Pilots who fly from hillsides want a glider that they can throw into the wind, chase and bump other gliders with, and land on rough grass without repairs. A hobby wholesaler will supply it to model shops and flying clubs. It needs a foam, radio-controlled flying wing for slope soaring, without a motor, delivered with its radio gear fitted. Owners add their own covering film in club colours.

The glider works with the owner's 2.4 GHz transmitter, which can mix two channels. It also works with the owner's charger for two-cell lithium packs, which has an XT30 power plug and a JST XH balance plug. The battery must come out by hand for charging and storage. If the radio signal is lost, the glider must settle into a glide by itself.

It travels assembled in a car, lies in damp grass and meets stones. Beginners will stall the controls by hand, and this must not overload the electrical supply.

The maker is a small model-aircraft workshop that shapes foam. It can't buy moulds for this glider, and one person assembles each one at a bench.

| Target or limit | Value |
|---|---|
| Yearly volume | 300 |
| Wingspan, without anything added at the tips | 1200 mm |
| Size ready to fly, width × length × height | at most 1350 × 650 × 130 mm |
| Flying mass before covering | at most 500 g |
| Glide speed, hands off | at most 10 m/s |
| Landing speed | at most 7 m/s |
| Full control up to | 20 m/s |
| Belly landing | 20 g, controls unharmed |
| Control time per charge | at least 45 min |
| Parked car, battery removed | 60 °C |

The designer's answer:

**What the brief asks in numbers**

I plan for about 440 g, or 4.3 N. The main cases are:
- A landing at 20 g: 20 × 4.3 = 86 N, about 43 N on each of two contact points.
- A hard pull at 20 m/s. With 33.9 dm² of wing and a lift coefficient of 0.6, lift is 245 Pa × 0.339 m² × 0.6 = 50 N.
- A control surface held by hand until its servo stalls.

**1. A wing that glides slowly and trims itself**

The span is fixed, so chord sets the speed. I take 360 mm at the root, 299 mm at 194 mm out and 222 mm at the tip. The leading edge sweeps back 351 mm over each half, which gives a tailless wing its length for pitch control.

The section is 8.6% thick and reflexed, so it holds its nose up with the controls centred. It should trim at a lift coefficient near 0.28, which is 8.6 m/s. Landing at 0.6 gives 5.9 m/s. Both coefficients are estimates.

**2. Foam that survives contact**

Polystyrene foam is stiffer but breaks on impact. Expanded polypropylene (EPP) springs back, so the wing is solid EPP of 30 g/l, and all the foam pieces together weigh about 174 g. EPP is too soft to carry the bending alone, so it needs carbon.

Moulding is excluded. A hot wire could cut the ruled surfaces but not the pockets, so both halves are routed from block. The trailing edge stays 5 mm thick, because a knife edge in bead foam tears.

**3. Carbon that follows the sweep**

A straight spar 183 mm behind the nose would leave the leading edge 313 mm out, about halfway to the tip. Instead, an A-frame of 5 × 1 mm carbon strips stands on edge in each skin. Two 500 mm strips sweep back at 26.6° and reach 447 mm out. A 330 mm strip ties them across the centre joint.

At the joint, half the lift acts 277 mm out: 25 N × 0.277 m = 6.9 N m. The cross strips lie about 22 mm apart, so each carries 315 N, or 63 MPa over 5 mm². That is low for carbon. The foam beside the glue is the weak link: 315 N / (2 × 5 × 165 mm²) = 0.2 MPa, ignoring what the foam itself carries.

**4. Balance**

The neutral point is estimated at 227 mm behind the nose. Without ballast the glider weighs 339 g and balances at 238 mm, which is unstable. Moving the 38 g battery into the nose brings that only to about 228 mm, and puts the battery where the wing hits first.

So the battery stays inside the carbon frame and 100 g of lead goes 41 mm behind the nose. Balance moves to 193 mm, 34 mm ahead of the neutral point. A foam lid glued over the lead holds it at 20 g: 20 N on 616 mm² of edge is 0.03 MPa.

**5. Two elevons and their hinges**

Two elevons give pitch together and roll against each other. A foam web left as a hinge would be thinner than one bead. Pin hinges would load the foam at points. A 25 × 0.15 mm glass tape along the top skin spreads the load, with nearly 12 mm glued on each side of a 1.5 mm gap.

The notch below opens at 13° on each flank. That is 26° in all, more than the 24.4° of travel. A carbon strip stiffens each elevon.

**6. Servo, rod and horn**

| Step | Working | Result |
|---|---|---|
| Hinge moment, 20 m/s, full travel | 245 Pa × 0.0255 m² × 0.061 m × 0.35 (estimated coefficient) | 0.13 N m |
| Rod force | 0.13 N m / about 0.023 m | 5 to 6 N |
| Servo torque needed | 5.7 N × 14 mm | below 0.08 N m |
| Servo torque available | a third of 0.34 N m at stall | 0.11 N m |

A small servo of 0.15 N m at stall would sustain only 0.05 N m, so I choose the 20 g metal-geared class.

A stalled servo pushes 24 N at neutral and 27 N at the 15° flight throw, and 34 N at its full 45°. A 1.8 mm carbon rod, pinned over 195 mm, bows at about 17 N. Spring steel of the same size holds to 28 N, which a stall at full travel exceeds.

The rod runs straight aft under the wing. The hinge is swept 20°, so the horn's holes are 1.8 mm on 1.5 mm clevis pins.

**7. Landing on the belly**

The servo arms hang under the wing. Beside each stands a printed arch that reaches 25 mm below the chord plane, level with the fins' keels. The arm and its clevis stay about 8 mm above that level.

The horns end only 4 mm above the guards' level, where a stone could strike them. So a forked skid stands in front of each, down to that level, with a sloping front that rides over stones. Its foot ends 21 mm ahead of the horn's lowest point. At 5.9 m/s that takes 3.6 ms, in which a wing sinking at an estimated 1 m/s drops 3.6 mm.

The fork is open below and straddles the pushrod. The clevis is 5 mm wide and swings 3.3 mm to each side, which takes 11.6 mm of the 16 mm between the legs. At 43 N the skid's 20 × 40 mm seat presses the foam at 0.05 MPa. The two skids weigh 12 g, which the balance above includes, so they need no more lead.

The arches, skids and horns are PETG, because PLA softens near 60 °C. The tip fins are flat 5 mm EPP.

**8. Power and radio**

- **Supply:** both servos stalled and the receiver draw 2 × 1.2 + 0.05 = 2.45 A, so a 3 A, 6 V regulator is enough.
- **Battery:** a two-cell 650 mAh pack with a 5 A resettable fuse. At a mean 0.3 A per servo and 85% regulator efficiency it gives 7.4 V × 0.65 Ah × 0.85 / (6 V × 0.65 A) = 1.05 h, or 63 minutes.
- **Access:** a strap holds the pack under a press-in lid. The XT30 plug is the switch and has 16 mm of finger room on each side.
- **Stones:** 86 N on a 1 cm² tip is 0.9 MPa, several times what the lid's 4 mm of foam bears. A glass-epoxy plate of 62 × 33 × 1 mm inside the lid spreads it over the pack. Held only at its edges, and bent over a width equal to its span, the plate sees 1.5 × 86 N / (1 mm)² = 129 MPa, of about 350 MPa that it bears. The bay is deep enough to leave the pack 1.5 mm of room under it. But the plate ends 1 mm short of the bay's walls, so only the lid's foam holds its edges. If that gives way, the plate presses on the strap's 20 × 24 mm lap at 86 N / 480 mm² = 0.18 MPa. Whether the cells bear that must be asked of their maker.
- **Leads:** servo leads lie in open slots ahead of the swept strips. Only the regulator's power pair crosses a strip, and it goes in first.
- **Aerials:** two, at right angles, ahead of the carbon.
- **Protocol:** each order names the transmitter's protocol. The receiver is bought to match, and the box is marked with it.
- **Signal loss:** the receiver centres the elevons, and the reflexed wing glides.

**Making**

- Wing halves and elevons: EPP, routed on both sides.
- Fins: EPP strip, blanked on a steel-rule die.
- Lids: 4 mm EPP sheet, laser-cut.
- Horns and guards: PETG, printed flat; the horns are then drilled.
- Skids: PETG, printed standing on their rear ends.
- Threaded rod ends: brass, turned from 3 mm bar.
- Bought: carbon strips, glass-epoxy plate cut to size, tape, wire, clevises, servos, battery, strap, regulator, receiver, plugs and lead.

**Assembly**

1. Glue the halves together, then tape on the elevons.
2. Glue in the upper strips.
3. From below, fit the regulator and socket, then the lower strips and elevon stiffeners.
4. Centre the servos, screw on their arms and glue them in.
5. Plug the leads into the receiver outside its bay, then fit receiver, aerials and battery.
6. Glue in horns, guards and skids. Build the pushrods and snap them on.
7. Glue on the fins, glue the plate inside the battery lid, press in the two bay lids, balance, and glue the weight lid.

For service, the battery and its plugs lift out by hand. Turning the rear clevis sets neutral. Changing a servo lead means freeing the receiver's hot melt with spirit.

**Check against the brief**

| Target | Verdict |
|---|---|
| 300 a year, no moulds | No moulds: met. Bench time for 300: to be tested |
| Span 1200 mm | Met: 2 × 600 mm between the fins |
| Size | Met: 1210 × 579 × 117 mm, of 1350 × 650 × 130 mm |
| Mass 500 g | Met: about 440 g before film |
| Glide 10 m/s, landing 7 m/s | To be tested: 8.6 and 5.9 m/s estimated |
| Control at 20 m/s | To be tested: servo torque suffices, but elevon twist depends on the owner's film |
| Landing at 20 g | Flat ground, to be tested: guards press the foam at about 0.1 MPa. Rough grass, to be tested: the horns end only 4 mm above the guards' level, and behind its skid each should drop 3.6 mm before its lowest point has passed a stone, which leaves only 0.4 mm |
| 45 minutes | To be tested: 63 estimated |
| Supply with controls stalled | Current: met, 2.45 A of 3 A. Regulator heat in its closed foam bay: to be tested |
| Glide after signal loss | To be tested |
| Parked car at 60 °C | To be tested: hot melt and contact glue are the doubt |
| Bumps with other gliders | To be tested |
| Damp grass | To be tested: the pockets and leads aren't sealed |
| Stones | To be tested: a pierced lithium cell can burn, and 4 mm of foam alone wouldn't stop a stone. The plate inside the battery lid sees 129 of about 350 MPa if the foam holds its edges, and must be proved by drops onto a stone with a dummy pack |
| Owner's transmitter | Open: makers' protocols differ, so one receiver type can't suit them all. Each order names the protocol, and the receiver is bought to suit, with a failsafe that centres the elevons. The wholesaler doesn't know the final owners, so it must be asked whether it will order and stock by protocol |
| Owner's charger, battery out by hand | Met: XT30 and JST XH plugs, strap and press-in lid |

These weak spots stay open:
- The pushrod has almost no margin at stall. An elevon held with its servo beyond 30° can bow it. It must become 2 mm wire, which holds 28 N × (2 / 1.8)⁴ = 43 N, in rod ends bored to suit.
- The foam beside the cross strips needs a load test, and the hinge tape a bending test.
- Film adds weight aft, so the owner must balance the wing again. The lead is glued in, so a ballast pocket that the owner can open has to be added.
- A stone narrower than 16 mm can pass between a skid's legs and strike the horn. A wider round one bulges up between them, by 2.3 mm if it is 30 mm across, and can strike it too. The skid needs a bar across its legs below the pushrod, and the horn a shorter blade; neither is in the model yet.

**Stones under the belly, and whose transmitter**

All the open tests and changes above hold up the glider's release, first among them the drops onto a stone with a dummy pack, and landings on stony grass with the skids fitted. An order that names no protocol waits until it does.

design.py (build123d, millimetres) builds the pieces and their assembly, and ends with product, the parts list, where each made piece names the folder of its shop programs. Its other words: bodies: what moves as one, the first standing still; joins: how the copies of a body hold; joints: a tree, each at 0 in the pose drawn; flexible: thin and springy; loops: pins that close a linkage; cables: drawn only; order: each copy with the way it comes from, and how far; show: about six seconds of the product at work; in_place: wound, tied or threaded where it sits; yearly: how many are made in a year; spec: the ratings, loads, sizes and flows of such a product; drives: what moves each axis; balances: it walks, flies, swims or balances. Part 1 of 2:

FILE: design.py
"""RC Factory Fury: a 1200 mm slope-soaring flying wing of solid EPP foam, steered by two elevons.


x runs along the span (the pilot's left wing is at +x), y aft from the nose, z up from the chord plane."""
import functools
import math

from build123d import *


LEFT, RIGHT = 1, -1
TOP, UNDER = 1, -1

# Wing; before flight the owner irons on 30 to 80 micron film, which stiffens the elevons in twist and backs their hinges
HALF_SPAN = 600
KINK_X = 194
TIP_LE = 351
STATIONS = [(0, 360, -2), (KINK_X, 412, 0.5), (HALF_SPAN, 573, 2)]  # x, y of the trailing edge, z of its underside (washout)
TE_THICK = 5
# Reflexed section, 8.6 % thick: Bezier ordinates, in chords. The wing's pitching moment at no lift is +0.034 and its neutral point 227 behind the nose,
# so that it glides at about 9 m/s with the elevons flush, and lands with 5 degrees up.
FOIL = {TOP: (0, 0.016, 0.037, 0.054, 0.068, 0.077, 0.057, -0.008, 0),
        UNDER: (0, -0.013, -0.025, -0.032, -0.028, -0.020, -0.013, -0.033, 0)}

# Fins, from the tip's leading edge
FIN_THICK = 5
FIN_HEIGHT, FIN_DEPTH = 92, 25
FIN_TOP = (186, 218)
FIN_KEEL = (147, 214)
FIN_TAIL = (228, 3)
FIN_BROW, FIN_CHIN = (27, 12), (27, -6)
FIN_NOSE_R, FIN_KEEL_R = 3.5, 300
CHORD_Z = FIN_DEPTH  # it rests on its fins, guards and skids

# Elevons
HINGE_IN_Y, HINGE_OUT_Y = 353, 503
ELEVON_TRAVEL = 24.4  # each way, at the servos' full travel; for flight the transmitter limits it to about 15
WEB_W, WEB_THICK = 25, 0.15
HINGE_GAP = 1.5  # under the tape
NOTCH_ANGLE, NOTCH_R = 13, 50  # each flank of the notch under the hinge
SLIT_W, SLIT_Y = 3, 347
FIN_GAP, CUT_BACK = 2, 14  # elevon to fin, at the hinge and at the trailing edge

# Carbon strips, on edge in the top skin; the same frame lies in the underside
STRIP_H, STRIP_W = 5, 1
LONG_STRIP, SHORT_STRIP = 500, 330
APEX_Y, STRIP_SWEEP = 99, 26.6
CROSS_Y = 183
STRIP_SINK = {TOP: 0.4, UNDER: 0.7}  # the swept strips' ends, so that their middles lie flush
STIFFENER_START, STIFFENER_AFT = 18, 10  # along and behind the hinge

# Servo: 20 g metal-geared class, on its side, shaft outboard
SERVO_L, SERVO_W, SERVO_H = 29, 13, 30
SERVO_TOWER, SERVO_SHAFT_END, SERVO_SEAMS = 4, 6.5, (4, 16.5)
LUG_SPAN, LUG_THICK, LUG_DOWN, LUG_PITCH = 40, 2, 8.5, 35
SPLINE_D, SPLINE_ROOT, SPLINE_TEETH, SPLINE_L = 5, 4.5, 25, 3
GEAR_D, GEAR_THICK, GEAR_DOWN, SERVO_PLAY = 9, 2, 3, 0.05  # the output gear, under the tower's roof
SCREW_D, SCREW_L, SCREW_PITCH = 2.5, 6, 0.45
SERVO_X, SERVO_Y, SERVO_Z = 211, 168, -0.5  # where the shaft leaves the case
SERVO_TRAVEL = 45
ARM_LIFT, ARM_HUB_D, ARM_HUB_H, ARM_THICK = 0.5, 7.5, 4.5, 2
ARM_HOLES, ARM_HOLE_D = (8, 11, 14), 1.6
SERVO_FLOOR = SERVO_Z + SERVO_W / 2
LEAD_ROOM, ARM_ROOM_X, ARM_ROOM_Y = 3, 8, 28
TROUGH_L, TROUGH_FLOOR = 32, -6  # the clevis rises to the skin as the arm swings aft
POCKET_R = 2

# Linkage
ROD_X = SERVO_X + ARM_LIFT + ARM_HUB_H - ARM_THICK / 2
ROD_D = 1.8  # spring steel: it stays straight to 28 N; flight loads it with 5, and a stalled servo with 24 at neutral and 27 at the flight throw
END_D, END_L, END_BORE, END_DEPTH = 3, 10, 1.9, 7
END_THREAD, END_PITCH, END_THREAD_L, END_CHAMFER = 2, 0.4, 9, 0.3  # M2, as the clevis
END_RELIEF_D, END_RELIEF_W, END_MOUTH = 1.5, 1.3, 2.2
CLEVIS_L, CLEVIS_W, CLEVIS_H, CLEVIS_GAP, CLEVIS_THROAT = 18, 5, 4, 2.6, 9
CLEVIS_SET = 2  # the servo's clevis is run home; the horn's stands this far out and sets neutral; its pin and its tight nylon thread keep it from turning
PIN_D, PIN_BEAD_D, PIN_BEAD_L = 1.5, 1.7, 0.5  # moulded on one prong of the clevis
PIN_HOLE = 1.8  # in the horn; it leaves the side play that the swept hinge needs
HORN_THICK, HORN_HOLES = 1.5, (9, 14)
HORN_NOSE_R = 2.5
HORN_ROOT = (7, 33)
HORN_TONGUE, HORN_DEPTH = (16, 39), 4.5
HORN_FLANGE_W, HORN_FLANGE_THICK = 6, 2
GUARD_X, GUARD_R, GUARD_WINDOW_R, GUARD_THICK = 224, 19, 12.5, 3
GUARD_FLANGE_W, GUARD_FLANGE_THICK, GUARD_TONGUE, GUARD_CHAMFER = 8, 2, 10, 3
GUARD_Z = GUARD_R - CHORD_Z
SKID_Y, SKID_L, SKID_FOOT, SKID_Z = 302, 40, 14, -3  # a fork ahead of each horn; its bridge lies in the underside
SKID_THICK, SKID_GAP, SKID_BRIDGE, SKID_TONGUE = 2, 16, 2, 6  # the gap clears the clevis, which swings 3.3 to each side
SKID_LEGS = (ROD_X - (SKID_GAP + SKID_THICK) / 2, ROD_X + (SKID_GAP + SKID_THICK) / 2)

# Radio gear and its bays in the underside
BAY_FLOOR, BAY_R = 8, 5
RADIO_BAY = (37, 58, 92)  # half width, front, back
BATTERY_BAY, BATTERY_FLOOR = (32, 123, 158), 13.5  # inside the spar frame, well behind the nose and its lead
PLUG_WELL = (26, 73, 142, 176)  # x from, x to, front, back: at each end of the battery, with 16 for a finger on both sides of the plug
LID_THICK, LID_LEDGE, LID_SQUEEZE, LID_STRIP_WALL = 4, 3, 0.4, 5
SCOOP_L, SCOOP_W, SCOOP_LAP = 27, 22, 8  # a blind finger well, which reaches under a lid's left end
RADIO_LID = (RADIO_BAY[0] + LID_LEDGE + SCOOP_LAP, RADIO_BAY[1] - LID_LEDGE, RADIO_BAY[2] + LID_LEDGE, -4.5)  # half width, front, back, z of the ledge
BATTERY_LID = (PLUG_WELL[1] + LID_LEDGE + SCOOP_LAP, BATTERY_BAY[1] - LID_LEDGE, PLUG_WELL[3] + LID_LEDGE, -5)
RADIO_SCOOP_Y, BATTERY_SCOOP_Y = 79, 165
BATTERY, BATTERY_R = (58, 31, 13), 2  # its bay leaves 6 across, 2 fore and aft and 1.5 under the lid's plate for a larger or swollen pack
BATTERY_PLATE, BATTERY_PLATE_R = (62, 33, 1), 4  # inside the lid, 1 clear of the bay all round
STRAP_W, STRAP_THICK, STRAP_LAP = 20, 1, 24
RECEIVER = (28, 19, 11)
REGULATOR, REGULATOR_X = (12, 26, 6.5), 26
PLUG, PLUG_IN, POLE, POLE_PITCH = (2.5, 14, 7.8), 6, 0.64, 2.54  # three-pole servo plug
PORTS = {"supply": -1.5, "right": -0.5, "left": 0.5, "spare": 1.5}  # in pitches from the centre line
XT30, XT30_PLUG_L, XT30_IN, XT30_PITCH, XT30_SLEEVE = (5.2, 13.7, 10.2), 12.4, 6, 5, 5
XT30_OUT, SOCKET_SLOT_W = 10, 6  # the socket stands this far out of the well's wall
BALANCE_PLUG = (5.7, 7.5, 9.8)  # JST XH, three poles; it lies loose on its lead, shut in by the lid
POWER_X = 54
LEAD_W, LEAD_FLOOR, LEAD_Y = 3, 1.5, 90  # the servo leads run beside the swept strips, ahead of them
POWER_FLOOR = 6.5  # the power leads lie deeper
AERIAL_X, AERIAL_Y, AERIAL_L, AERIAL_W, AERIAL_FLOOR = 73, 62, 39, 1.5, -0.8
AERIAL_TIP = 31  # a quarter wave
WEIGHT, WEIGHT_Y, WEIGHT_FLOOR, WEIGHT_COUNT = (58, 19, 5), 41, 7, 2

THROUGH = 40


def station(x):
    """Leading edge, chord and height of the trailing edge's underside at x."""
    (x0, te0, rise0), (x1, te1, rise1) = STATIONS[:2] if x <= KINK_X else STATIONS[1:]
    share = (x - x0) / (x1 - x0)
    nose = TIP_LE * x / HALF_SPAN
    return nose, te0 + (te1 - te0) * share - nose, rise0 + (rise1 - rise0) * share


def foil_poles(x, face):
    """Bezier poles (y, z) of one face of the section at x; its parameter is the root of the chord fraction."""
    nose, chord, rise = station(x)
    n = len(FOIL[face]) - 1
    shares = [i * (i - 1) / (n * (n - 1)) for i in range(n + 1)]
    return [(nose + chord * u, chord * v + (rise + TE_THICK * (face == TOP)) * u) for u, v in zip(shares, FOIL[face])]


def foil_point(x, t, face):
    poles = foil_poles(x, face)
    n = len(poles) - 1
    weights = [math.comb(n, i) * t**i * (1 - t) ** (n - i) for i in range(n + 1)]
    return Vector(x, *(sum(w * p[k] for w, p in zip(weights, poles)) for k in (0, 1)))


def on_skin(x, y, face):
    nose, chord, _ = station(x)
    return foil_point(x, math.sqrt((y - nose) / chord), face)


def sided(point, side):
    return Vector(side * point.X, point.Y, point.Z)


def notch_flank(depth):
    """Half the notch's width at that depth under the hinge."""
    start = math.radians(NOTCH_ANGLE)
    return HINGE_GAP / 2 + NOTCH_R * (math.cos(start) - math.cos(math.asin(math.sin(start) + depth / NOTCH_R)))


def hinge_at(x):
    return HINGE_IN + (HINGE_OUT - HINGE_IN) * ((x - KINK_X) / (HALF_SPAN - KINK_X))


def strip_plane(a, b, face):
    """A strip's place: x along its outer edge from a to b, y into the foam."""
    along = (b - a).normalized()
    return Plane(a, x_dir=along, z_dir=along.cross(Vector(0, 0, -face)))


def swept_strip_plane(face, side=LEFT):
    sweep = math.radians(STRIP_SWEEP)
    ends = [on_skin(s * math.cos(sweep), APEX_Y + s * math.sin(sweep), face) for s in (STRIP_W / 2, STRIP_W / 2 + LONG_STRIP)]
    return strip_plane(*(sided(p, side) - Vector(0, 0, face * STRIP_SINK[face]) for p in ends), face)


def cross_strip_plane(face):
    z = sum(on_skin(x, CROSS_Y, face).Z for x in (0, SHORT_STRIP / 4, SHORT_STRIP / 2)) / 3
    return strip_plane(Vector(-SHORT_STRIP / 2, CROSS_Y, z), Vector(SHORT_STRIP / 2, CROSS_Y, z), face)


def elevon_plane(side=LEFT):
    """An elevon's own frame: x along the hinge, y aft."""
    along = sided(HINGE_OUT - HINGE_IN, side).normalized() * side
    return Plane(sided(HINGE_IN, side), x_dir=along, z_dir=along.cross(Vector(0, 0, 1).cross(along)))


def stiffener_plane(side=LEFT):
    ends = [elevon_plane().from_local_coords((s, STIFFENER_AFT, 0)) for s in (STIFFENER_START, STIFFENER_START + SHORT_STRIP)]
    return strip_plane(*(sided(on_skin(p.X, p.Y, UNDER), side) for p in ends), UNDER)


def horn_plane(side=LEFT):
    """On the elevon's underside, square under the hinge."""
    hinge = hinge_at(ROD_X)
    front, back = (on_skin(ROD_X, hinge.Y + y, UNDER) for y in HORN_TONGUE)
    aft = (back - front).normalized()
    return Plane(sided(front + aft * (hinge - front).dot(aft), side), x_dir=(1, 0, 0), z_dir=Vector(1, 0, 0).cross(aft))


HINGE_IN, HINGE_OUT = (on_skin(x, y, TOP) + Vector(0, 0, WEB_THICK / 2) for x, y in ((KINK_X, HINGE_IN_Y), (HALF_SPAN, HINGE_OUT_Y)))
ELEVON_X = KINK_X + SLIT_W / 2
WEB_START, WEB_END = ((hinge_at(x) - HINGE_IN).length for x in (ELEVON_X + WEB_W / 5, HALF_SPAN - WEB_W / 5))  # its square ends stay on the skin
STRIP_SLOPE = math.tan(math.radians(STRIP_SWEEP))
CROSS_MEET = (CROSS_Y - APEX_Y) / STRIP_SLOPE
ARM_PIN = Vector(ROD_X, SERVO_Y, SERVO_Z - ARM_HOLES[-1])
HORN_PIN = horn_plane().from_local_coords((0, 0, -HORN_HOLES[-1]))
PIN_TO_PIN = (HORN_PIN - ARM_PIN).length
END_STARTS = (CLEVIS_L, CLEVIS_L + CLEVIS_SET)  # from each pin to its threaded end's shoulder
ROD_STARTS = [start + END_L - END_DEPTH for start in END_STARTS]
ROD_L = PIN_TO_PIN - sum(ROD_STARTS)  # trimmed from 180
HORN_SLOT = [horn_plane().from_local_coords((0, y, HORN_DEPTH)) for y in (HORN_TONGUE[0], HORN_TONGUE[1] + 0.3)]
SERVO_MID_Y = SERVO_Y + SERVO_SHAFT_END - SERVO_L / 2
AERIAL_FOOT, AERIAL_END = ((AERIAL_X + s / math.sqrt(2), AERIAL_Y + s / math.sqrt(2)) for s in (AERIAL_L - AERIAL_TIP, AERIAL_L))  # the two stand at a right angle
AERIAL_Z = AERIAL_FLOOR - AERIAL_W / 2
GEAR_Z = BAY_FLOOR - RECEIVER[2] / 2
RECEIVER_Y, REGULATOR_Y = RADIO_BAY[1], RADIO_BAY[2] - REGULATOR[1]
PLUG_Y = RECEIVER_Y + RECEIVER[1] - PLUG_IN
BATTERY_Y, BATTERY_Z = BATTERY_BAY[1] + STRAP_THICK + BATTERY[1] / 2, BATTERY_FLOOR - STRAP_THICK
XT30_Y, XT30_Z = PLUG_WELL[2] + XT30_OUT, BAY_FLOOR - XT30[2] / 2
SOCKET_HEEL = XT30_Y - XT30[1] - XT30_SLEEVE
BALANCE_Y, BALANCE_Z = XT30_Y + BALANCE_PLUG[1], BAY_FLOOR - BALANCE_PLUG[2] / 2
LEAD_KNEE = ((SERVO_Y - LEAD_Y) / STRIP_SLOPE, SERVO_Y)
POWER_WAY = [(REGULATOR_X, RADIO_BAY[2]), *((x, LEAD_Y + x * STRIP_SLOPE) for x in (REGULATOR_X, POWER_X)), (POWER_X, SOCKET_HEEL)]
WEIGHT_LID = (WEIGHT[0] / 2, WEIGHT_Y - WEIGHT[1] / 2, WEIGHT_Y + WEIGHT[1] / 2, WEIGHT_FLOOR - WEIGHT_COUNT * WEIGHT[2])


def oblong(x0, x1, y0, y1):
    return [(x0, y0), (x1, y0), (x1, y1), (x0, y1)]


def centred(half, front, back):
    return oblong(-half, half, front, back)


def shouldered(half, front, back):
    """A centred oblong whose front corners are cut to follow the swept strips."""
    apex = APEX_Y + LID_STRIP_WALL
    side = [((front - apex) / STRIP_SLOPE, front), (half, apex + half * STRIP_SLOPE), (half, back)]
    return [*side, *((-x, y) for x, y in side[::-1])]


def scoop(lid, y):
    return oblong(lid[0] - SCOOP_LAP, lid[0] - SCOOP_LAP + SCOOP_L, y - SCOOP_W / 2, y + SCOOP_W / 2)


# Pockets in the underside (corners, corner radius, z of the floor)
BAYS = {
    "radio lid": (centred(*RADIO_LID[:3]), BAY_R, RADIO_LID[3]),
    "radio": (centred(*RADIO_BAY), BAY_R, BAY_FLOOR),
    "battery lid": (shouldered(*BATTERY_LID[:3]), BAY_R, BATTERY_LID[3]),
    "battery": (centred(*BATTERY_BAY), BAY_R, BATTERY_FLOOR),
    "plug well": (oblong(*PLUG_WELL), BAY_R, BAY_FLOOR),
}
SCOOPS = {  # left half only
    "finger well of the radio lid": (scoop(RADIO_LID, RADIO_SCOOP_Y), BAY_R, BAY_FLOOR),
    "finger well of the battery lid": (scoop(BATTERY_LID, BATTERY_SCOOP_Y), BAY_R, BAY_FLOOR),
}
POCKETS = {
    "trim weights": (centred(*WEIGHT_LID[:3]), POCKET_R, WEIGHT_FLOOR),
    "servo case": (oblong(SERVO_X - SERVO_H - LEAD_ROOM, SERVO_X + POCKET_R, SERVO_MID_Y - SERVO_L / 2, SERVO_MID_Y + SERVO_L / 2), POCKET_R, SERVO_FLOOR),
    "servo arm": (oblong(SERVO_X - POCKET_R, SERVO_X + ARM_ROOM_X, SERVO_Y - ARM_ROOM_Y / 2, SERVO_Y + ARM_ROOM_Y / 2), POCKET_R, SERVO_FLOOR),
    "clevis trough": (oblong(SERVO_X, SERVO_X + ARM_ROOM_X, SERVO_Y, SERVO_Y + TROUGH_L), POCKET_R, TROUGH_FLOOR),
    "guard flange": (oblong(GUARD_X - 0.5, GUARD_X + GUARD_THICK + GUARD_FLANGE_W, SERVO_Y - GUARD_R - POCKET_R, SERVO_Y + GUARD_R + POCKET_R), POCKET_R, GUARD_Z + GUARD_FLANGE_THICK),
    "skid bridge": (oblong(SKID_LEGS[0] - SKID_THICK / 2 - 0.5, SKID_LEGS[1] + SKID_THICK / 2 + 0.5, SKID_Y - POCKET_R, SKID_Y + SKID_L + POCKET_R), POCKET_R, SKID_Z),
}
# Round-ended slots in the underside (from, to, width, z of the floor)
LUG_X = SERVO_X - LUG_DOWN - LEAD_W / 2
SLOTS = {
    "servo lugs": ((LUG_X, SERVO_MID_Y - LUG_SPAN / 2), (LUG_X, SERVO_MID_Y + LUG_SPAN / 2), LEAD_W, SERVO_FLOOR),
    "leads, out of the radio bay": ((0, LEAD_Y), POWER_WAY[2], LEAD_W, POWER_FLOOR),
    "servo lead": (POWER_WAY[2], LEAD_KNEE, LEAD_W, LEAD_FLOOR),
    "servo lead, into the pocket": (LEAD_KNEE, (SERVO_X - SERVO_H - LEAD_ROOM + 1, SERVO_Y), LEAD_W, LEAD_FLOOR),
    "guard tongue": ((GUARD_X + GUARD_THICK / 2, SERVO_Y - GUARD_R), (GUARD_X + GUARD_THICK / 2, SERVO_Y + GUARD_R), GUARD_THICK, GUARD_Z + GUARD_FLANGE_THICK + GUARD_TONGUE),
    "skid tongue, inboard": ((SKID_LEGS[0], SKID_Y), (SKID_LEGS[0], SKID_Y + SKID_L), SKID_THICK, SKID_Z + SKID_TONGUE),
    "skid tongue, outboard": ((SKID_LEGS[1], SKID_Y), (SKID_LEGS[1], SKID_Y + SKID_L), SKID_THICK, SKID_Z + SKID_TONGUE),
    "aerial lead": ((RADIO_BAY[0] - BAY_R, AERIAL_Y), (AERIAL_X, AERIAL_Y), AERIAL_W, AERIAL_FLOOR),
    "aerial": ((AERIAL_X, AERIAL_Y), AERIAL_END, AERIAL_W, AERIAL_FLOOR),
}
POWER_SLOTS = {  # right half only
    "power leads, at the regulator": (*POWER_WAY[:2], LEAD_W, POWER_FLOOR),
    "power leads, at the socket": (*POWER_WAY[2:], LEAD_W, POWER_FLOOR),
    "battery socket": ((POWER_X, SOCKET_HEEL + 1), (POWER_X, XT30_Y), SOCKET_SLOT_W, BAY_FLOOR),
}


def rounded_sketch(corners, radius):
    with BuildSketch() as sketch:
        Polygon(*corners, align=None)
        fillet(sketch.vertices(), radius)
    return sketch.sketch


def slot_sketch(a, b, width):
    a, b = Vector(*a), Vector(*b)
    with BuildSketch() as sketch:
        SlotCenterPoint((a + b) / 2, b, width)
    return sketch.sketch


@functools.cache
def wing_skin():
    """The outer shape of the left half: two ruled panels."""
    with BuildPart() as skin:
        for x, _, _ in STATIONS:
            with BuildSketch(Plane.YZ.offset(x)):
                with BuildLine():
                    top = Bezier(*foil_poles(x, TOP))
                    under = Bezier(*foil_poles(x, UNDER))
                    Line(top @ 1, under @ 1)
                make_face()
        loft(ruled=True)
    return skin.part


def behind_flank(way):
    """All that lies behind the notch's front (-1) or rear (1) flank, in the elevon's frame."""
    with BuildPart() as room:
        with BuildSketch(Plane.YZ):
            with BuildLine():
                flank = ThreePointArc(*((way * notch_flank(depth), -depth) for depth in (-4, 7, 18)))
                Polyline(flank @ 1, (3 * THROUGH, (flank @ 1).Y), (3 * THROUGH, (flank @ 0).Y), flank @ 0)
            make_face()
        extrude(amount=HALF_SPAN, both=True)
    return room.part


def strip_slit(plane, start, end):
    """A round-ended slit for a strip that lies in that plane."""
    with BuildPart() as slit:
        with BuildSketch(Plane(plane.origin + plane.y_dir * STRIP_H, x_dir=plane.x_dir, z_dir=-plane.y_dir)):
            add(slot_sketch((start, 0), (end, 0), STRIP_W))
        extrude(amount=2 * STRIP_H)
    return slit.part


def wing_half(pockets, slots):
    """A half on the left, with these pockets and slots in its underside."""
    with BuildPart() as elevon_room:
        add(elevon_plane().location * behind_flank(-1))
        split(bisect_by=Plane.YZ.offset(KINK_X + SLIT_W / 4), keep=Keep.TOP)
    with BuildPart() as wing:
        add(wing_skin())
        with BuildSketch():
            add(slot_sketch((KINK_X, SLIT_Y), (KINK_X, HINGE_OUT_Y), SLIT_W))
        extrude(amount=THROUGH, both=True, mode=Mode.SUBTRACT)
        add(elevon_room.part, mode=Mode.SUBTRACT)
        for face in (TOP, UNDER):
            add(strip_slit(swept_strip_plane(face), -STRIP_H, LONG_STRIP), mode=Mode.SUBTRACT)
            add(strip_slit(cross_strip_plane(face), 0, SHORT_STRIP / 2 + CROSS_MEET), mode=Mode.SUBTRACT)
        for corners, radius, floor in pockets.values():
            with BuildSketch(Plane.XY.offset(floor)):
                add(rounded_sketch(corners, radius))
            extrude(amount=-THROUGH, mode=Mode.SUBTRACT)
        for a, b, width, floor in slots.values():
            with BuildSketch(Plane.XY.offset(floor)):
                add(slot_sketch(a, b, width))
            extrude(amount=-THROUGH, mode=Mode.SUBTRACT)
    return wing.part


@functools.cache
def make_left_wing():
    return wing_half(BAYS | SCOOPS | POCKETS, SLOTS)


@functools.cache
def make_right_wing():
    return mirrored(wing_half(BAYS | POCKETS, SLOTS | POWER_SLOTS))


def elevon_corners():
    """The left elevon's corners: hinge inboard, hinge outboard, trailing edge outboard, trailing edge inboard."""
    return [hinge_at(ELEVON_X), hinge_at(HALF_SPAN - FIN_GAP), foil_point(HALF_SPAN - CUT_BACK, 1, TOP), foil_point(ELEVON_X, 1, TOP)]


@functools.cache
def make_left_elevon():
    local = elevon_plane().to_local_coords
    root, tip, tail, heel = (Vector(local(p).X, local(p).Y) for p in elevon_corners())
    with BuildPart() as elevon:
        add(local(wing_skin()))
        add(behind_flank(1), mode=Mode.INTERSECT)
        with BuildSketch():
            Polygon(root * 2 - heel, tip * 2 - tail, tail * 2 - tip, heel * 2 - root, align=None)
        extrude(amount=THROUGH, both=True, mode=Mode.INTERSECT)
        add(local(strip_slit(stiffener_plane(), 0, SHORT_STRIP)), mode=Mode.SUBTRACT)
        with BuildSketch(Plane.XY.offset(local(HORN_SLOT[1]).Z)):
            add(slot_sketch(*((local(p).X, local(p).Y) for p in HORN_SLOT), HORN_THICK))
        extrude(amount=-THROUGH, mode=Mode.SUBTRACT)
    return elevon.part


def mirrored(piece):
    with BuildPart() as other_hand:
        add(piece)
        mirror(about=Plane.YZ, mode=Mode.REPLACE)
    return other_hand.part


@functools.cache
def make_right_elevon():
    return mirrored(make_left_elevon())


def make_hinge_web():
    """It lies on the top skin, on contact glue, and bends over the gap."""
    plane, middle = elevon_plane(), (WEB_START + WEB_END) / 2
    across = [plane.from_local_coords((middle, y, 0)) for y in (-WEB_W / 2, 0, WEB_W / 2)]
    skin = [plane.to_local_coords(on_skin(p.X, p.Y, TOP)) for p in across]
    with BuildPart() as web:
        with BuildSketch(Plane.YZ):
            with BuildLine():
                glued, outer = (ThreePointArc(*((p.Y, p.Z + up) for p in skin)) for up in (0, WEB_THICK))
                Line(glued @ 0, outer @ 0)
                Line(glued @ 1, outer @ 1)
            make_face()
        extrude(amount=(WEB_END - WEB_START) / 2, both=True)
    return web.part


@functools.cache
def fin_outline():
    with BuildSketch() as fin:
        with BuildLine():
            Polyline(FIN_CHIN, (FIN_KEEL[0], -FIN_DEPTH), (FIN_KEEL[1], -FIN_DEPTH), FIN_TAIL, (FIN_TOP[1], FIN_HEIGHT), (FIN_TOP[0], FIN_HEIGHT), FIN_BROW)
            nose = CenterArc((FIN_NOSE_R, 0), FIN_NOSE_R, 125, 125)
            TangentArc(nose @ 0, FIN_BROW, tangent=-(nose % 0))
            TangentArc(nose @ 1, FIN_CHIN, tangent=nose % 1)
        make_face()
        fillet(fin.vertices().sort_by_distance((FIN_KEEL[0], -FIN_DEPTH, 0))[0], FIN_KEEL_R)
    return fin.sketch


@functools.cache
def make_fin():
    with BuildPart() as fin:
        extrude(fin_outline(), amount=FIN_THICK, dir=(0, 0, 1))
    return fin.part


def lid_slice(corners, radius, _):
    """A slice of foam, cut oversize, that sticks in its recess; the origin is the middle of its front edge."""
    with BuildPart() as cover:
        with BuildSketch():
            with Locations((0, -corners[0][1])):
                add(rounded_sketch(corners, radius))
            offset(amount=LID_SQUEEZE)
        extrude(amount=LID_THICK)
    return cover.part


def make_battery_lid():
    """It shuts the battery's bay and both plug wells."""
    return lid_slice(*BAYS["battery lid"])


def make_battery_plate():
    """Glued inside the lid, it keeps stones off the battery."""
    with BuildPart() as plate:
        with BuildSketch():
            RectangleRounded(*BATTERY_PLATE[:2], BATTERY_PLATE_R)
        extrude(amount=BATTERY_PLATE[2])
    return plate.part


def make_radio_lid():
    return lid_slice(*BAYS["radio lid"])


def make_weight_lid():
    """Glued in all round once the balance is set, it buries the lead."""
    return lid_slice(*POCKETS["trim weights"])


def carbon_strip(length):
    with BuildPart() as strip:
        Box(length, STRIP_H, STRIP_W, align=(Align.MIN, Align.MIN, Align.CENTER))
    return strip.part


def make_long_strip():
    return carbon_strip(LONG_STRIP)


def make_short_strip():
    return carbon_strip(SHORT_STRIP)


@functools.cache
def make_left_horn():
    """Blade with two holes under the hinge, a tongue for the elevon's slot and a gluing flange outboard."""
    inner, outer = HORN_HOLES
    middle, length = sum(HORN_TONGUE) / 2, HORN_TONGUE[1] - HORN_TONGUE[0]
    with BuildPart() as horn:
        with BuildSketch(Plane.YZ.offset(-HORN_THICK / 2)) as blade:
            with BuildLine():
                nose = CenterArc((0, -outer), HORN_NOSE_R, 180, 90)
                TangentArc(nose @ 1, (HORN_ROOT[1], 0), tangent=(1, 0))
                Polyline((HORN_ROOT[1], 0), (HORN_ROOT[0], 0), (-HORN_NOSE_R, HORN_NOSE_R / 2 - inner), nose @ 0)
            make_face()
            fillet(blade.vertices().sort_by_distance((-HORN_NOSE_R, HORN_NOSE_R / 2 - inner, 0))[0], HORN_NOSE_R)
            with Locations((middle, -HORN_FLANGE_THICK)):
                Rectangle(length, HORN_FLANGE_THICK + HORN_DEPTH, align=(Align.CENTER, Align.MIN))
            chamfer(blade.vertices().group_by(Axis.Y)[-1], 1)
            with Locations(*((0, -hole) for hole in HORN_HOLES)):
                Circle(PIN_HOLE / 2, mode=Mode.SUBTRACT)
        extrude(amount=HORN_THICK)
        with Locations((HORN_THICK / 2, HORN_ROOT[0], 0)):  # it reaches over the stiffener
            Box(HORN_FLANGE_W, HORN_TONGUE[1] - HORN_ROOT[0], HORN_FLANGE_THICK, align=(Align.MIN, Align.MIN, Align.MAX))
    return horn.part


def make_right_horn():
    return mirrored(make_left_horn())


def make_guard():
    """An arch that takes the landing beside the servo arm."""
    with BuildPart() as guard:
        with BuildSketch(Plane.YZ) as plate:
            with BuildLine():
                arch = CenterArc((0, 0), GUARD_R, 180, 180)
                Polyline(arch @ 1, (GUARD_R, GUARD_FLANGE_THICK + GUARD_TONGUE), (-GUARD_R, GUARD_FLANGE_THICK + GUARD_TONGUE), arch @ 0)
            make_face()
            chamfer(plate.vertices().group_by(Axis.Y)[-1], GUARD_CHAMFER)
            with BuildLine():
                window = CenterArc((0, -1), GUARD_WINDOW_R, 180, 180)
                Line(window @ 0, window @ 1)
            make_face(mode=Mode.SUBTRACT)
        extrude(amount=GUARD_THICK)
        Box(GUARD_THICK + GUARD_FLANGE_W, 2 * GUARD_R, GUARD_FLANGE_THICK, align=(Align.MIN, Align.CENTER, Align.MIN))
    return guard.part


def make_skid():
    """A fork that straddles the pushrod and lifts the horn over stones; its bridge's glued face is at z = 0."""
    foot = -CHORD_Z - SKID_Z
    with BuildPart() as skid:
        with BuildSketch(Plane.YZ):
            Polygon((0, SKID_TONGUE), (0, -SKID_BRIDGE), (SKID_L - SKID_FOOT, foot), (SKID_L, foot), (SKID_L, SKID_TONGUE), align=None)
        extrude(amount=SKID_GAP / 2 + SKID_THICK, both=True)
        Box(SKID_GAP, 3 * SKID_L, THROUGH, align=(Align.CENTER, Align.CENTER, Align.MIN), mode=Mode.SUBTRACT)
        with Locations((0, 0, -SKID_BRIDGE)):
            Box(SKID_GAP, 3 * SKID_L, THROUGH, align=(Align.CENTER, Align.CENTER, Align.MAX), mode=Mode.SUBTRACT)
    return skid.part


def make_threaded_end():
    """M2 stud on a sleeve that is bonded over the rod; the shoulder is at z = 0."""
    stud, relief, bore, floor = END_THREAD / 2, END_RELIEF_D / 2, END_BORE / 2, END_L - END_DEPTH
    with BuildPart() as end:
        with BuildSketch(Plane.XZ):
            Polygon((0, -END_THREAD_L), (stud - END_CHAMFER, -END_THREAD_L), (stud, END_CHAMFER - END_THREAD_L), (stud, -END_RELIEF_W), (relief, -END_RELIEF_W),
                    (relief, 0), (END_D / 2, 0), (END_D / 2, END_L), (END_MOUTH / 2, END_L), (bore, END_L + bore - END_MOUTH / 2), (bore, floor),
                    (0, floor - bore / math.tan(math.radians(59))), align=None)
        revolve(axis=Axis.Z)
    return end.part


def make_pushrod():
    with BuildPart() as rod:
        Cylinder(ROD_D / 2, ROD_L, align=(Align.CENTER, Align.CENTER, Align.MIN))
        chamfer(rod.edges().filter_by(GeomType.CIRCLE), 0.2)
    return rod.part


def make_clevis():
    """The pin lies along x at the origin and snaps into the other prong, which a fingernail opens; the M2 barrel lies along z."""
    with BuildPart() as clevis:
        with BuildSketch(Plane.YZ):
            Circle(CLEVIS_H / 2)
            Rectangle(CLEVIS_H, CLEVIS_THROAT + 2, align=(Align.CENTER, Align.MIN))
        extrude(amount=CLEVIS_W / 2, both=True)
        Box(CLEVIS_GAP, 2 * CLEVIS_H, 2 * CLEVIS_THROAT, mode=Mode.SUBTRACT)
        with Locations(Plane.YZ.offset(CLEVIS_W / 2)):
            CounterBoreHole(PIN_D / 2 + 0.03, PIN_BEAD_D / 2 + 0.1, PIN_BEAD_L + 0.05, CLEVIS_W / 2)
            Cylinder(PIN_D / 2, CLEVIS_W, align=(Align.CENTER, Align.CENTER, Align.MAX))
            Cone(PIN_BEAD_D / 2, PIN_D / 2, PIN_BEAD_L, align=(Align.CENTER, Align.CENTER, Align.MAX))
        with BuildSketch(Plane.XY.offset(CLEVIS_THROAT + 2)):
            Circle(CLEVIS_H / 2 - 0.1)
        extrude(amount=CLEVIS_L - CLEVIS_THROAT - 2)
        with Locations((0, 0, CLEVIS_L)):
            CounterSinkHole(END_THREAD / 2, END_THREAD / 2 + 0.2, CLEVIS_L - CLEVIS_THROAT, counter_sink_angle=90)
    return clevis.part


def serration(tip, root, teeth):
    with BuildSketch() as section:
        Polygon(*(Vector((root if k % 2 else tip) / 2, 0).rotate(Axis.Z, 180 * k / teeth) for k in range(2 * teeth)), align=None)
    return section.sketch


def spline_sketch():
    return serration(SPLINE_D, SPLINE_ROOT, SPLINE_TEETH)


def make_servo_case():
    """The shaft points along z from the top of the gear tower; motor, gears, potentiometer and board are inside."""
    middle = SERVO_MID_Y - SERVO_Y
    with BuildPart() as case:
        with BuildSketch(Plane.XY.offset(-SERVO_H)):
            with Locations((0, middle)):
                RectangleRounded(SERVO_W, SERVO_L, 1)
        extrude(amount=SERVO_H - SERVO_TOWER)
        for seam in SERVO_SEAMS:  # between base, middle and gear cover
            with BuildSketch(Plane.XY.offset(seam - SERVO_H)):
                with Locations((0, middle)):
                    Rectangle(SERVO_W + 1, SERVO_L + 1)
                    RectangleRounded(SERVO_W - 0.4, SERVO_L - 0.4, 0.8, mode=Mode.SUBTRACT)
            extrude(amount=0.3, mode=Mode.SUBTRACT)
        with BuildSketch(Plane.XY.offset(-SERVO_TOWER)):
            Circle(SERVO_W / 2 - 0.5)
            with Locations((0, -SERVO_SHAFT_END)):
                Circle(3.5)
        extrude(amount=SERVO_TOWER)
        with BuildSketch(Plane.XY.offset(-LUG_DOWN)):
            with Locations((0, middle)):
                RectangleRounded(SERVO_W - 1, LUG_SPAN, 1)
                with GridLocations(0, LUG_PITCH, 1, 2):
                    Circle(1.2, mode=Mode.SUBTRACT)
        extrude(amount=-LUG_THICK)
        with Locations((0, 0, -SERVO_H)):  # the lead's grommet
            Box(5, 2.6, 1, align=(Align.CENTER, Align.CENTER, Align.MAX))
        Hole(SPLINE_D / 2 + SERVO_PLAY, GEAR_DOWN)
        with Locations((0, 0, SERVO_PLAY - GEAR_DOWN)):  # the room of the output gear
            Cylinder(GEAR_D / 2 + 2 * SERVO_PLAY, GEAR_THICK + 2 * SERVO_PLAY, align=(Align.CENTER, Align.CENTER, Align.MAX), mode=Mode.SUBTRACT)
    return case.part


def make_servo_output():
    with BuildPart() as output:
        with Locations((0, 0, -GEAR_DOWN)):
            Cylinder(GEAR_D / 2, GEAR_THICK, align=(Align.CENTER, Align.CENTER, Align.MAX))
            Cylinder(SPLINE_D / 2, GEAR_DOWN + ARM_LIFT, align=(Align.CENTER, Align.CENTER, Align.MIN))
        with BuildSketch(Plane.XY.offset(ARM_LIFT)):
            add(spline_sketch())
        extrude(amount=SPLINE_L)
        with Locations((0, 0, ARM_LIFT + SPLINE_L)):
            Hole(SCREW_D / 2, SCREW_L)
    return output.part


def make_servo_arm():
    """The 25-tooth socket opens at z = 0; the blade points along x."""
    with BuildPart() as arm:
        Cylinder(ARM_HUB_D / 2, ARM_HUB_H, align=(Align.CENTER, Align.CENTER, Align.MIN))
        with BuildSketch(Plane.XY.offset(ARM_HUB_H)):
            Polygon((0, -3), (ARM_HOLES[-1], -2.2), (ARM_HOLES[-1], 2.2), (0, 3), align=None)
            with Locations((ARM_HOLES[-1], 0)):
                Circle(2.2)
            with Locations(*((hole, 0) for hole in ARM_HOLES)):
                Circle(ARM_HOLE_D / 2, mode=Mode.SUBTRACT)
        extrude(amount=-ARM_THICK)
        extrude(spline_sketch(), amount=SPLINE_L, mode=Mode.SUBTRACT)
        Hole(SCREW_D / 2 + 0.1)
        with BuildSketch():  # lead-in for the spline
            Circle(SPLINE_D / 2 + 0.2)
        extrude(amount=0.5, taper=45, mode=Mode.SUBTRACT)
    return arm.part


def make_arm_screw():
    with BuildPart() as screw:
        Cylinder(SCREW_D, 2.1, align=(Align.CENTER, Align.CENTER, Align.MIN))
        fillet(screw.edges().sort_by(Axis.Z)[-1], 1)
        Cylinder(SCREW_D / 2, SCREW_L, align=(Align.CENTER, Align.CENTER, Align.MAX))
        with BuildSketch(Plane.XY.offset(2.1)):
            Rectangle(2.8, 0.6)
            Rectangle(0.6, 2.8)
        extrude(amount=-1.3, mode=Mode.SUBTRACT)
    return screw.part


def make_battery():
    """Two pouch cells in shrink sleeve; the face toward the bay's floor is at z = 0."""
    with BuildPart() as pack:
        Box(*BATTERY, align=(Align.CENTER, Align.CENTER, Align.MAX))
        fillet(pack.edges().filter_by(Axis.X), BATTERY_R)
    return pack.part


def make_battery_strap():
    """Hook-and-loop tape round the pack; its back is glued to the bay's floor and its ends overlap under the lid."""
    _, width, height = BATTERY
    with BuildPart() as strap:
        with BuildSketch(Plane.YZ):
            with Locations((0, -height / 2)):
                RectangleRounded(width + 2 * STRAP_THICK, height + 2 * STRAP_THICK, BATTERY_R + STRAP_THICK)
                RectangleRounded(width, height, BATTERY_R, mode=Mode.SUBTRACT)
            with Locations((0, -height - STRAP_THICK)):
                Rectangle(STRAP_LAP, STRAP_THICK, align=(Align.CENTER, Align.MAX))
        extrude(amount=STRAP_W / 2, both=True)
    return strap.part


def make_balance_plug():
    with BuildPart() as plug:
        Box(*BALANCE_PLUG, align=(Align.MIN, Align.MIN, Align.CENTER))
        with Locations((BALANCE_PLUG[0], BALANCE_PLUG[1] / 2, 0)):  # between its two key ribs
            Box(1.6, BALANCE_PLUG[1], BALANCE_PLUG[2] - 3, mode=Mode.SUBTRACT)
        with BuildSketch(Plane.XZ.offset(-BALANCE_PLUG[1])):
            with Locations((BALANCE_PLUG[0] / 2, 0)), GridLocations(0, 2.5, 1, 3):
                Rectangle(1, 1)
        extrude(amount=4, mode=Mode.SUBTRACT)
    return plug.part


def keyed_section(width, height, key):
    """A plug's section, with two corners cut so that it goes in one way only."""
    with BuildSketch() as section:
        Rectangle(width, height)
        chamfer(section.vertices().group_by(Axis.Y)[0], key)
    return section.sketch


def sleeve_section():
    """Shrink sleeve over an XT30's solder joints."""
    with BuildSketch() as section:
        RectangleRounded(XT30[0] - 0.4, XT30[2] - 0.4, 2.3)
    return section.sketch


def make_battery_plug():
    """XT30U-F, the battery's half, with shrouded contacts; its nose points along y from the mating face."""
    with BuildPart() as plug:
        with BuildSketch(Plane.XZ):
            add(keyed_section(XT30[0], XT30[2], 1.5))
        extrude(amount=XT30_PLUG_L - XT30_IN)
        with BuildSketch(Plane.XZ):
            add(keyed_section(XT30[0] - 1.4, XT30[2] - 1.4, 1.1))
            with GridLocations(0, XT30_PITCH, 1, 2):
                Circle(1, mode=Mode.SUBTRACT)
        extrude(amount=-XT30_IN)
        with BuildSketch(Plane.XZ.offset(XT30_PLUG_L - XT30_IN)):
            add(sleeve_section())
        extrude(amount=XT30_SLEEVE)
    return plug.part


def make_battery_socket():
    """XT30U-M, the regulator's half, with its two 2 mm pins."""
    with BuildPart() as socket:
        with BuildSketch(Plane.XZ):
            add(keyed_section(XT30[0], XT30[2], 1.5))
        extrude(amount=-XT30[1])
        with BuildSketch(Plane.XZ):
            add(keyed_section(XT30[0] - 1.4, XT30[2] - 1.4, 1.1))
            with GridLocations(0, XT30_PITCH, 1, 2):
                Circle(1, mode=Mode.SUBTRACT)
        extrude(amount=-XT30_IN, mode=Mode.SUBTRACT)
        with BuildSketch(Plane.XZ.offset(-XT30[1])):
            add(sleeve_section())
        extrude(amount=-XT30_SLEEVE)
    return socket.part


def make_regulator():
    """A step-down board with its choke and capacitors, in shrink sleeve."""
    with BuildPart() as regulator:
        Box(*REGULATOR, align=(Align.CENTER, Align.MIN, Align.MAX))
        fillet(regulator.edges().filter_by(Axis.Y), 1.5)
        with Locations((0, REGULATOR[1] / 2, -REGULATOR[2])):
            Cylinder(4, 2, align=(Align.CENTER, Align.CENTER, Align.MAX))
    return regulator.part


def make_receiver():
    """Four keyed ports of three pins at 2.54 mm, in the rear face."""
    with BuildPart() as receiver:
        Box(*RECEIVER, align=(Align.CENTER, Align.MIN, Align.CENTER))
        fillet(receiver.edges().filter_by(Axis.Z), 1.5)
        with BuildSketch(Plane.XZ.offset(-RECEIVER[1])):
            with Locations(*((port * POLE_PITCH, 0) for port in PORTS.values())):
                add(keyed_section(POLE_PITCH, PLUG[2], 0.6))
                with GridLocations(0, POLE_PITCH, 1, 3):
                    Rectangle(POLE, POLE, mode=Mode.SUBTRACT)
        extrude(amount=PLUG_IN, mode=Mode.SUBTRACT)
        with Locations((-RECEIVER[0] / 3, RECEIVER[1] / 3, -RECEIVER[2] / 2)):  # bind button
            Cylinder(1.5, 1)
        with Locations((RECEIVER[0] / 3, RECEIVER[1] / 3, -RECEIVER[2] / 2)):  # status lamp
            Cylinder(1, 0.6)
    return receiver.part


def make_servo_plug():
    with BuildPart() as plug:
        with BuildSketch(Plane.XZ):
            add(keyed_section(PLUG[0], PLUG[2], 0.6))
        extrude(amount=-PLUG[1])
        chamfer(plug.faces().sort_by(Axis.Y)[0].edges(), 0.3)
        with BuildSketch(Plane.XZ):
            with GridLocations(0, POLE_PITCH, 1, 3):
                Rectangle(POLE - 0.04, POLE - 0.04)  # the contacts grip the pins
        extrude(amount=-PLUG_IN - 0.5, mode=Mode.SUBTRACT)
    return plug.part


def make_aerial():
    with BuildPart() as aerial:
        Cylinder(AERIAL_W / 2, AERIAL_TIP, align=(Align.CENTER, Align.CENTER, Align.MIN))
    return aerial.part


def make_trim_weight():
    """Five 10 g segments of lead wheel weight on their adhesive foam tape."""
    with BuildPart() as weight:
        with BuildSketch():
            RectangleRounded(WEIGHT[0], WEIGHT[1], POCKET_R)
        extrude(amount=-WEIGHT[2])
        with Locations((0, 0, -WEIGHT[2])), GridLocations(WEIGHT[0] / 5, 0, 4, 1):
            Box(0.5, WEIGHT[1], WEIGHT[2], mode=Mode.SUBTRACT)
    return weight.part


# Places
FRAME = Pos(0, 0, CHORD_Z)
SIDES = (LEFT, RIGHT)


def servo_place(side, out=0):
    """z along the shaft, outboard; y aft."""
    return FRAME * Plane((side * (SERVO_X + out), SERVO_Y, SERVO_Z), x_dir=(0, 0, -side), z_dir=(side, 0, 0)).location


def arm_place(side, out):
    """z along the shaft, outboard; x down."""
    return FRAME * Plane((side * (SERVO_X + out), SERVO_Y, SERVO_Z), x_dir=(0, 0, -1), z_dir=(side, 0, 0)).location


def rod_places(side, along=(0, 0)):
    """At the servo's and at the horn's end of a pushrod: z points along the rod from that end's pin."""
    pins = [sided(ARM_PIN, side), sided(HORN_PIN, side)]
    return [FRAME * Plane(a, x_dir=(1, 0, 0), z_dir=b - a).offset(distance).location for (a, b), distance in zip((pins, pins[::-1]), along)]


def lid_place(lid):
    _, front, _, ledge = lid
    return FRAME * Pos(0, front, ledge - LID_THICK)

if __name__ == "__main__":
    fin, guard, skid, long_strip, short_strip = make_fin(), make_guard(), make_skid(), make_long_strip(), make_short_strip()
    case, output, arm, screw = make_servo_case(), make_servo_output(), make_servo_arm(), make_arm_screw()
    rod, end, clevis = make_pushrod(), make_threaded_end(), make_clevis()
    web, plug, aerial, weight = make_hinge_web(), make_servo_plug(), make_aerial(), make_trim_weight()
    assembly = Compound(children=[
        FRAME * make_left_wing(),  # Left wing-1
        FRAME * make_right_wing(),  # Right wing-1
        FRAME * elevon_plane(LEFT).location * make_left_elevon(),  # Left elevon-1
        FRAME * elevon_plane(RIGHT).location * make_right_elevon(),  # Right elevon-1
        *[FRAME * elevon_plane(side).location * Pos(side * (WEB_START + WEB_END) / 2, 0, 0) * web for side in SIDES],  # Hinge web
        *[FRAME * Pos(x, TIP_LE, 0) * Plane.YZ.location * fin for x in (HALF_SPAN, -HALF_SPAN - FIN_THICK)],  # Fin
        *[FRAME * swept_strip_plane(face, side).location * long_strip for face in (TOP, UNDER) for side in SIDES],  # Swept strip
        *[FRAME * cross_strip_plane(face).location * short_strip for face in (TOP, UNDER)],  # Cross strip
        *[FRAME * stiffener_plane(side).location * short_strip for side in SIDES],  # Elevon stiffener
        FRAME * horn_plane(LEFT).location * make_left_horn(),  # Left horn-1
        FRAME * horn_plane(RIGHT).location * make_right_horn(),  # Right horn-1
        *[FRAME * Pos(side * GUARD_X, SERVO_Y, GUARD_Z) * Rot(0, 0, 90 - 90 * side) * guard for side in SIDES],  # Guard
        *[FRAME * Pos(side * ROD_X, SKID_Y, SKID_Z) * skid for side in SIDES],  # Skid
        *[servo_place(side) * case for side in SIDES],  # Servo case
        *[arm_place(side, 0) * output for side in SIDES],  # Servo output
        *[arm_place(side, ARM_LIFT) * arm for side in SIDES],  # Servo arm
        *[arm_place(side, ARM_LIFT + ARM_HUB_H) * screw for side in SIDES],  # Arm screw
        *[rod_places(side, ROD_STARTS)[0] * rod for side in SIDES],  # Pushrod
        *[place * end for side in SIDES for place in rod_places(side, END_STARTS)],  # Threaded end
        *[place * clevis for side in SIDES for place in rod_places(side)],  # Clevis
        *[FRAME * Pos(0, WEIGHT_Y, WEIGHT_FLOOR - k * WEIGHT[2]) * weight for k in range(WEIGHT_COUNT)],  # Trim weight
        FRAME * Pos(0, BATTERY_Y, BATTERY_Z) * make_battery(),  # Battery-1
        FRAME * Pos(0, BATTERY_Y, BATTERY_Z) * make_battery_strap(),  # Battery strap-1
        FRAME * Pos(POWER_X + BALANCE_PLUG[0] / 2, BALANCE_Y, BALANCE_Z) * Rot(0, 0, 180) * make_balance_plug(),  # Balance plug-1
        FRAME * Pos(-POWER_X, XT30_Y, XT30_Z) * Rot(0, 0, 180) * make_battery_plug(),  # Battery plug-1
        FRAME * Pos(-POWER_X, XT30_Y, XT30_Z) * Rot(0, 0, 180) * make_battery_socket(),  # Battery socket-1
        FRAME * Pos(-REGULATOR_X, REGULATOR_Y, BAY_FLOOR) * make_regulator(),  # Regulator-1
        FRAME * Pos(0, RECEIVER_Y, GEAR_Z) * make_receiver(),  # Receiver-1
        *[FRAME * Pos(PORTS[port] * POLE_PITCH, PLUG_Y, GEAR_Z) * plug for port in ("left", "right", "supply")],  # Servo plug
        *[FRAME * Plane(sided(Vector(*AERIAL_FOOT, AERIAL_Z), side), z_dir=(side, 1, 0)).location * aerial for side in SIDES],  # Aerial
        lid_place(BATTERY_LID) * make_battery_lid(),  # Battery lid-1
        FRAME * Pos(0, sum(BATTERY_BAY[1:]) / 2, BATTERY_LID[3]) * make_battery_plate(),  # Battery plate-1
        lid_place(RADIO_LID) * make_radio_lid(),  # Radio lid-1
        lid_place(WEIGHT_LID) * make_weight_lid(),  # Weight lid-1
    ])


def world(point, side=LEFT):
    return [side * point.X, point.Y, point.Z + CHORD_Z]


def wire(d, colour, corners, bend):
    """A wire through its corners, each rounded to that radius."""
    corners = [Vector(*p) for p in corners]
    ways = [(b - a).normalized() for a, b in zip(corners, corners[1:])]
    points = [(corners[0], ways[0])]
    for corner, before, after in zip(corners[1:], ways, ways[1:]):
        lead = max(bend * math.tan(math.radians(before.get_angle(after)) / 2), bend / 4)
        points += [(corner - before * lead, before), (corner + after * lead, after)]
    points.append((corners[-1], ways[-1]))
    return {"d": d, "finish": f"{colour} plastic", "through": [["wing", world(p), list(way)] for p, way in points]}


def harness():
    wires = []
    plug_end, pack_end, pack_y, well_back = PLUG_Y + PLUG[1], BATTERY[0] / 2, PLUG_WELL[2] + 6, PLUG_WELL[3] - 2
    slack = [(pack_end, pack_y), (pack_end + 5, pack_y), (pack_end + 5, well_back), (POWER_X, well_back)]  # along the well's walls, clear of the fingers
    for pole, colour in ((-1, "black"), (1, "red")):  # an XT30 has minus at its chamfered side and plus at its square side
        z, inlet = XT30_Z + pole * XT30_PITCH / 2, POWER_FLOOR - 2 + pole
        wires.append(wire(1.6, colour, [(-x, y, z) for x, y in (*slack, (POWER_X, XT30_Y + XT30_PLUG_L - XT30_IN + XT30_SLEEVE))], 4.8))
        way = [*((-x, y, inlet) for x, y in POWER_WAY[:3]), (-POWER_X, SOCKET_HEEL - 10, inlet), (-POWER_X, SOCKET_HEEL - 2, z), (-POWER_X, SOCKET_HEEL, z)]
        wires.append(wire(1.6, colour, way, 4.8))
    for pole, colour in ((0, "red"), (1, "brown")):
        port, between = PORTS["supply"] * POLE_PITCH, -RECEIVER[0] / 2 - 3
        way = [(-REGULATOR_X, REGULATOR_Y), (-REGULATOR_X, REGULATOR_Y - 5), (between, REGULATOR_Y - 5), (between, plug_end + 4), (port, plug_end + 4), (port, plug_end)]
        wires.append(wire(1.2, colour, [(*p, GEAR_Z + pole * POLE_PITCH) for p in way], 3.6))
    for pole, colour in ((-1, "orange"), (0, "red"), (1, "brown")):
        for side, port in ((LEFT, "left"), (RIGHT, "right")):
            x, z, flat = abs(PORTS[port]) * POLE_PITCH, GEAR_Z + pole * POLE_PITCH, SERVO_Z + pole * 1.25
            beside_strip = [(s, LEAD_Y + s * STRIP_SLOPE, h) for s, h in ((x, z), (x + 6, z), (REGULATOR_X - 4, flat))]
            way = [(x, plug_end, z), *beside_strip, (*LEAD_KNEE, flat), (SERVO_X - SERVO_H - 1, SERVO_Y, flat)]
            wires.append(wire(1.2, colour, [sided(Vector(p), side) for p in way], 4))
    for pole, colour in ((-1, "red"), (0, "blue"), (1, "black")):
        wires.append(wire(0.9, colour, [(*p, BALANCE_Z + pole * 2.5) for p in (*slack, (POWER_X, BALANCE_Y))], 3))
    for side in SIDES:
        corners = [(RECEIVER[0] / 2, AERIAL_Y), (AERIAL_X, AERIAL_Y), AERIAL_FOOT]
        wires.append(wire(1.1, "grey", [(side * x, y, AERIAL_Z) for x, y in corners], 4))
    return wires


def foam(folder, colour):
    return {"folder": folder, "material": "foam", "finish": f"{colour} foam"}


def carbon(name, grams):
    return {"bought": f"pultruded carbon {name}", "material": "carbon fibre", "finish": "black plastic", "grams": grams}


WHITE, GREY = "#f3eee2", "#858287"
SERVO = "hobby servo 20 g, metal gears, 6 V 1.2 A, 0.34 N m"
PACK = "LiPo battery pack 2S 7.4 V 650 mAh with protection board, thermistor and 5 A resettable fuse"
HANDS = [("left", "Left", LEFT, 1), ("right", "Right", RIGHT, 2)]
UP, DOWN = [0, 0, 1], [0, 0, -1]
ROD_WAY = list((HORN_PIN - ARM_PIN).normalized())

bodies, joins, joints, loops, drives = {"wing": ["Left wing-1", "Right wing-1"]}, [], [], [], []
airframe_steps, servo_steps, linkage_steps = [], [], []
for hand, Hand, side, n in HANDS:
    half, elevon, horn = (f"{Hand} {name}-1" for name in ("wing", "elevon", "horn"))
    web, front, rear = f"Hinge web-{n}", 2 * n - 1, 2 * n
    bodies[f"{hand} arm"] = [f"Servo output-{n}", f"Servo arm-{n}", f"Arm screw-{n}"]
    bodies[f"{hand} pushrod"] = [f"Pushrod-{n}", *(f"{name}-{k}" for name in ("Threaded end", "Clevis") for k in (front, rear))]
    bodies[f"{hand} elevon"] = [elevon, f"Elevon stiffener-{n}", horn]
    # Cyanoacrylate.
    joins += [[copy, half, "glue"] for copy in (f"Fin-{n}", f"Swept strip-{n}", f"Swept strip-{n + 2}", "Cross strip-1", "Cross strip-2", f"Guard-{n}", f"Skid-{n}")]
    joins += [[copy, elevon, "glue"] for copy in (f"Elevon stiffener-{n}", horn)]
    joins += [[f"Threaded end-{k}", f"Pushrod-{n}", "glue"] for k in (front, rear)]
    joins += [["Weight lid-1", half, "glue"]]
    # Hot melt, which spirit releases for a change; the weights' own tape only keeps them from rattling.
    joins += [[copy, half, "glue"] for copy in (f"Servo case-{n}", f"Aerial-{n}", "Receiver-1", "Battery strap-1", "Trim weight-1")]
    # Contact glue, on a lap of nearly 12 each side.
    joins += [[web, copy, "glue"] for copy in (half, elevon)]
    joints += [
        {"name": f"{hand} servo", "type": "hinge", "on": "wing", "moves": f"{hand} arm", "at": world(Vector(SERVO_X, SERVO_Y, SERVO_Z), side),
         "axis": [1, 0, 0], "range": [-SERVO_TRAVEL, SERVO_TRAVEL]},
        {"name": f"{hand} elevon", "type": "hinge", "on": "wing", "moves": f"{hand} elevon", "at": world((HINGE_IN + HINGE_OUT) / 2, side),
         "axis": list(elevon_plane(side).x_dir), "range": [-ELEVON_TRAVEL, ELEVON_TRAVEL], "flexes": web},
        {"name": f"{hand} clevis", "type": "ball", "on": f"{hand} arm", "moves": f"{hand} pushrod", "at": world(ARM_PIN, side),
         "axis": [1, 0, 0], "range": {"tilt": [-2.5, 2.5], "lean": [-2.5, 2.5], "turn": [-50, 50]}},
    ]
    loops.append({"between": [f"{hand} pushrod", f"{hand} elevon"], "type": "ball", "at": world(HORN_PIN, side), "axis": [1, 0, 0]})
    drives.append({"joint": f"{hand} servo", "by": [f"Servo case-{n}", f"Servo output-{n}"], "rated": 0.11, "peak": 0.34, "speed": 430, "brake": False})
    out = [side, 0, 0]
    airframe_steps += [{"put": [web], "from": UP, "travel": 20}, {"put": [elevon], "from": DOWN, "travel": 30}]  # pressed onto the tape, over a shim in the gap
    servo_steps += [  # the servo is centred and its arm screwed on, with thread lock, before it is glued in
        {"group": f"{hand} servo", "steps": [{"put": [f"Servo case-{n}", f"Servo output-{n}"]}, {"put": [f"Servo arm-{n}"], "from": out, "travel": 10},
                                             {"put": [f"Arm screw-{n}"], "from": out, "travel": 12}]},
        {"put": [f"@{hand} servo"], "from": DOWN, "travel": 30},
    ]
    ahead = [-v for v in ROD_WAY]
    linkage_steps += [
        {"put": [horn, f"Guard-{n}", f"Skid-{n}"], "from": DOWN, "travel": 25},
        {"group": f"{hand} pushrod", "steps": [
            {"put": [f"Pushrod-{n}"]},
            {"put": [f"Threaded end-{front}"], "from": ahead, "travel": 12}, {"put": [f"Threaded end-{rear}"], "from": ROD_WAY, "travel": 12},
            {"put": [f"Clevis-{front}"], "from": ahead, "travel": 12}, {"put": [f"Clevis-{rear}"], "from": ROD_WAY, "travel": 12}]},
        {"put": [f"@{hand} pushrod"], "from": DOWN, "travel": 25},  # its clevises are sprung open, and snap shut through arm and horn
    ]
for name, lid in (("Battery lid", BATTERY_LID), ("Radio lid", RADIO_LID)):
    bodies[name.lower()] = [f"{name}-1"]
    joints.append({"name": name.lower(), "type": "slide", "on": "wing", "moves": name.lower(), "at": list(lid_place(lid).position), "axis": DOWN,
                   "range": [0, 4 * LID_THICK], "comes_out": True, "holds_by": [f"{name}-1", "Left wing-1"]})
bodies["battery lid"].append("Battery plate-1")

product = {
    "name": "RC Factory Fury, 1200 mm EPP slope flying wing",
    "yearly": 300,
    "pieces": {
        "Left wing": foam("left_wing", WHITE),
        "Right wing": foam("right_wing", WHITE),
        "Left elevon": foam("left_elevon", WHITE),
        "Right elevon": foam("right_elevon", WHITE),
        "Fin": foam("fin", GREY),
        "Battery lid": foam("battery_lid", WHITE),
        "Radio lid": foam("radio_lid", WHITE),
        "Weight lid": foam("weight_lid", WHITE),
        "Left horn": {"folder": "left_horn", "material": "PETG", "finish": "black plastic"},
        "Right horn": {"folder": "right_horn", "material": "PETG", "finish": "black plastic"},
        "Guard": {"folder": "guard", "material": "PETG", "finish": "black plastic"},
        "Skid": {"folder": "skid", "material": "PETG", "finish": "black plastic"},
        "Battery plate": {"bought": "glass-epoxy plate 62 x 33 x 1, cut to size with rounded corners", "finish": "#b8c27e plastic", "grams": 3.8},
        "Threaded end": {"folder": "threaded_end", "material": "brass C360", "finish": "brass",
                         "threads": [{"male": True, "d": END_THREAD, "pitch": END_PITCH, "from": [0, 0, -END_THREAD_L], "to": [0, 0, -END_RELIEF_W]}]},
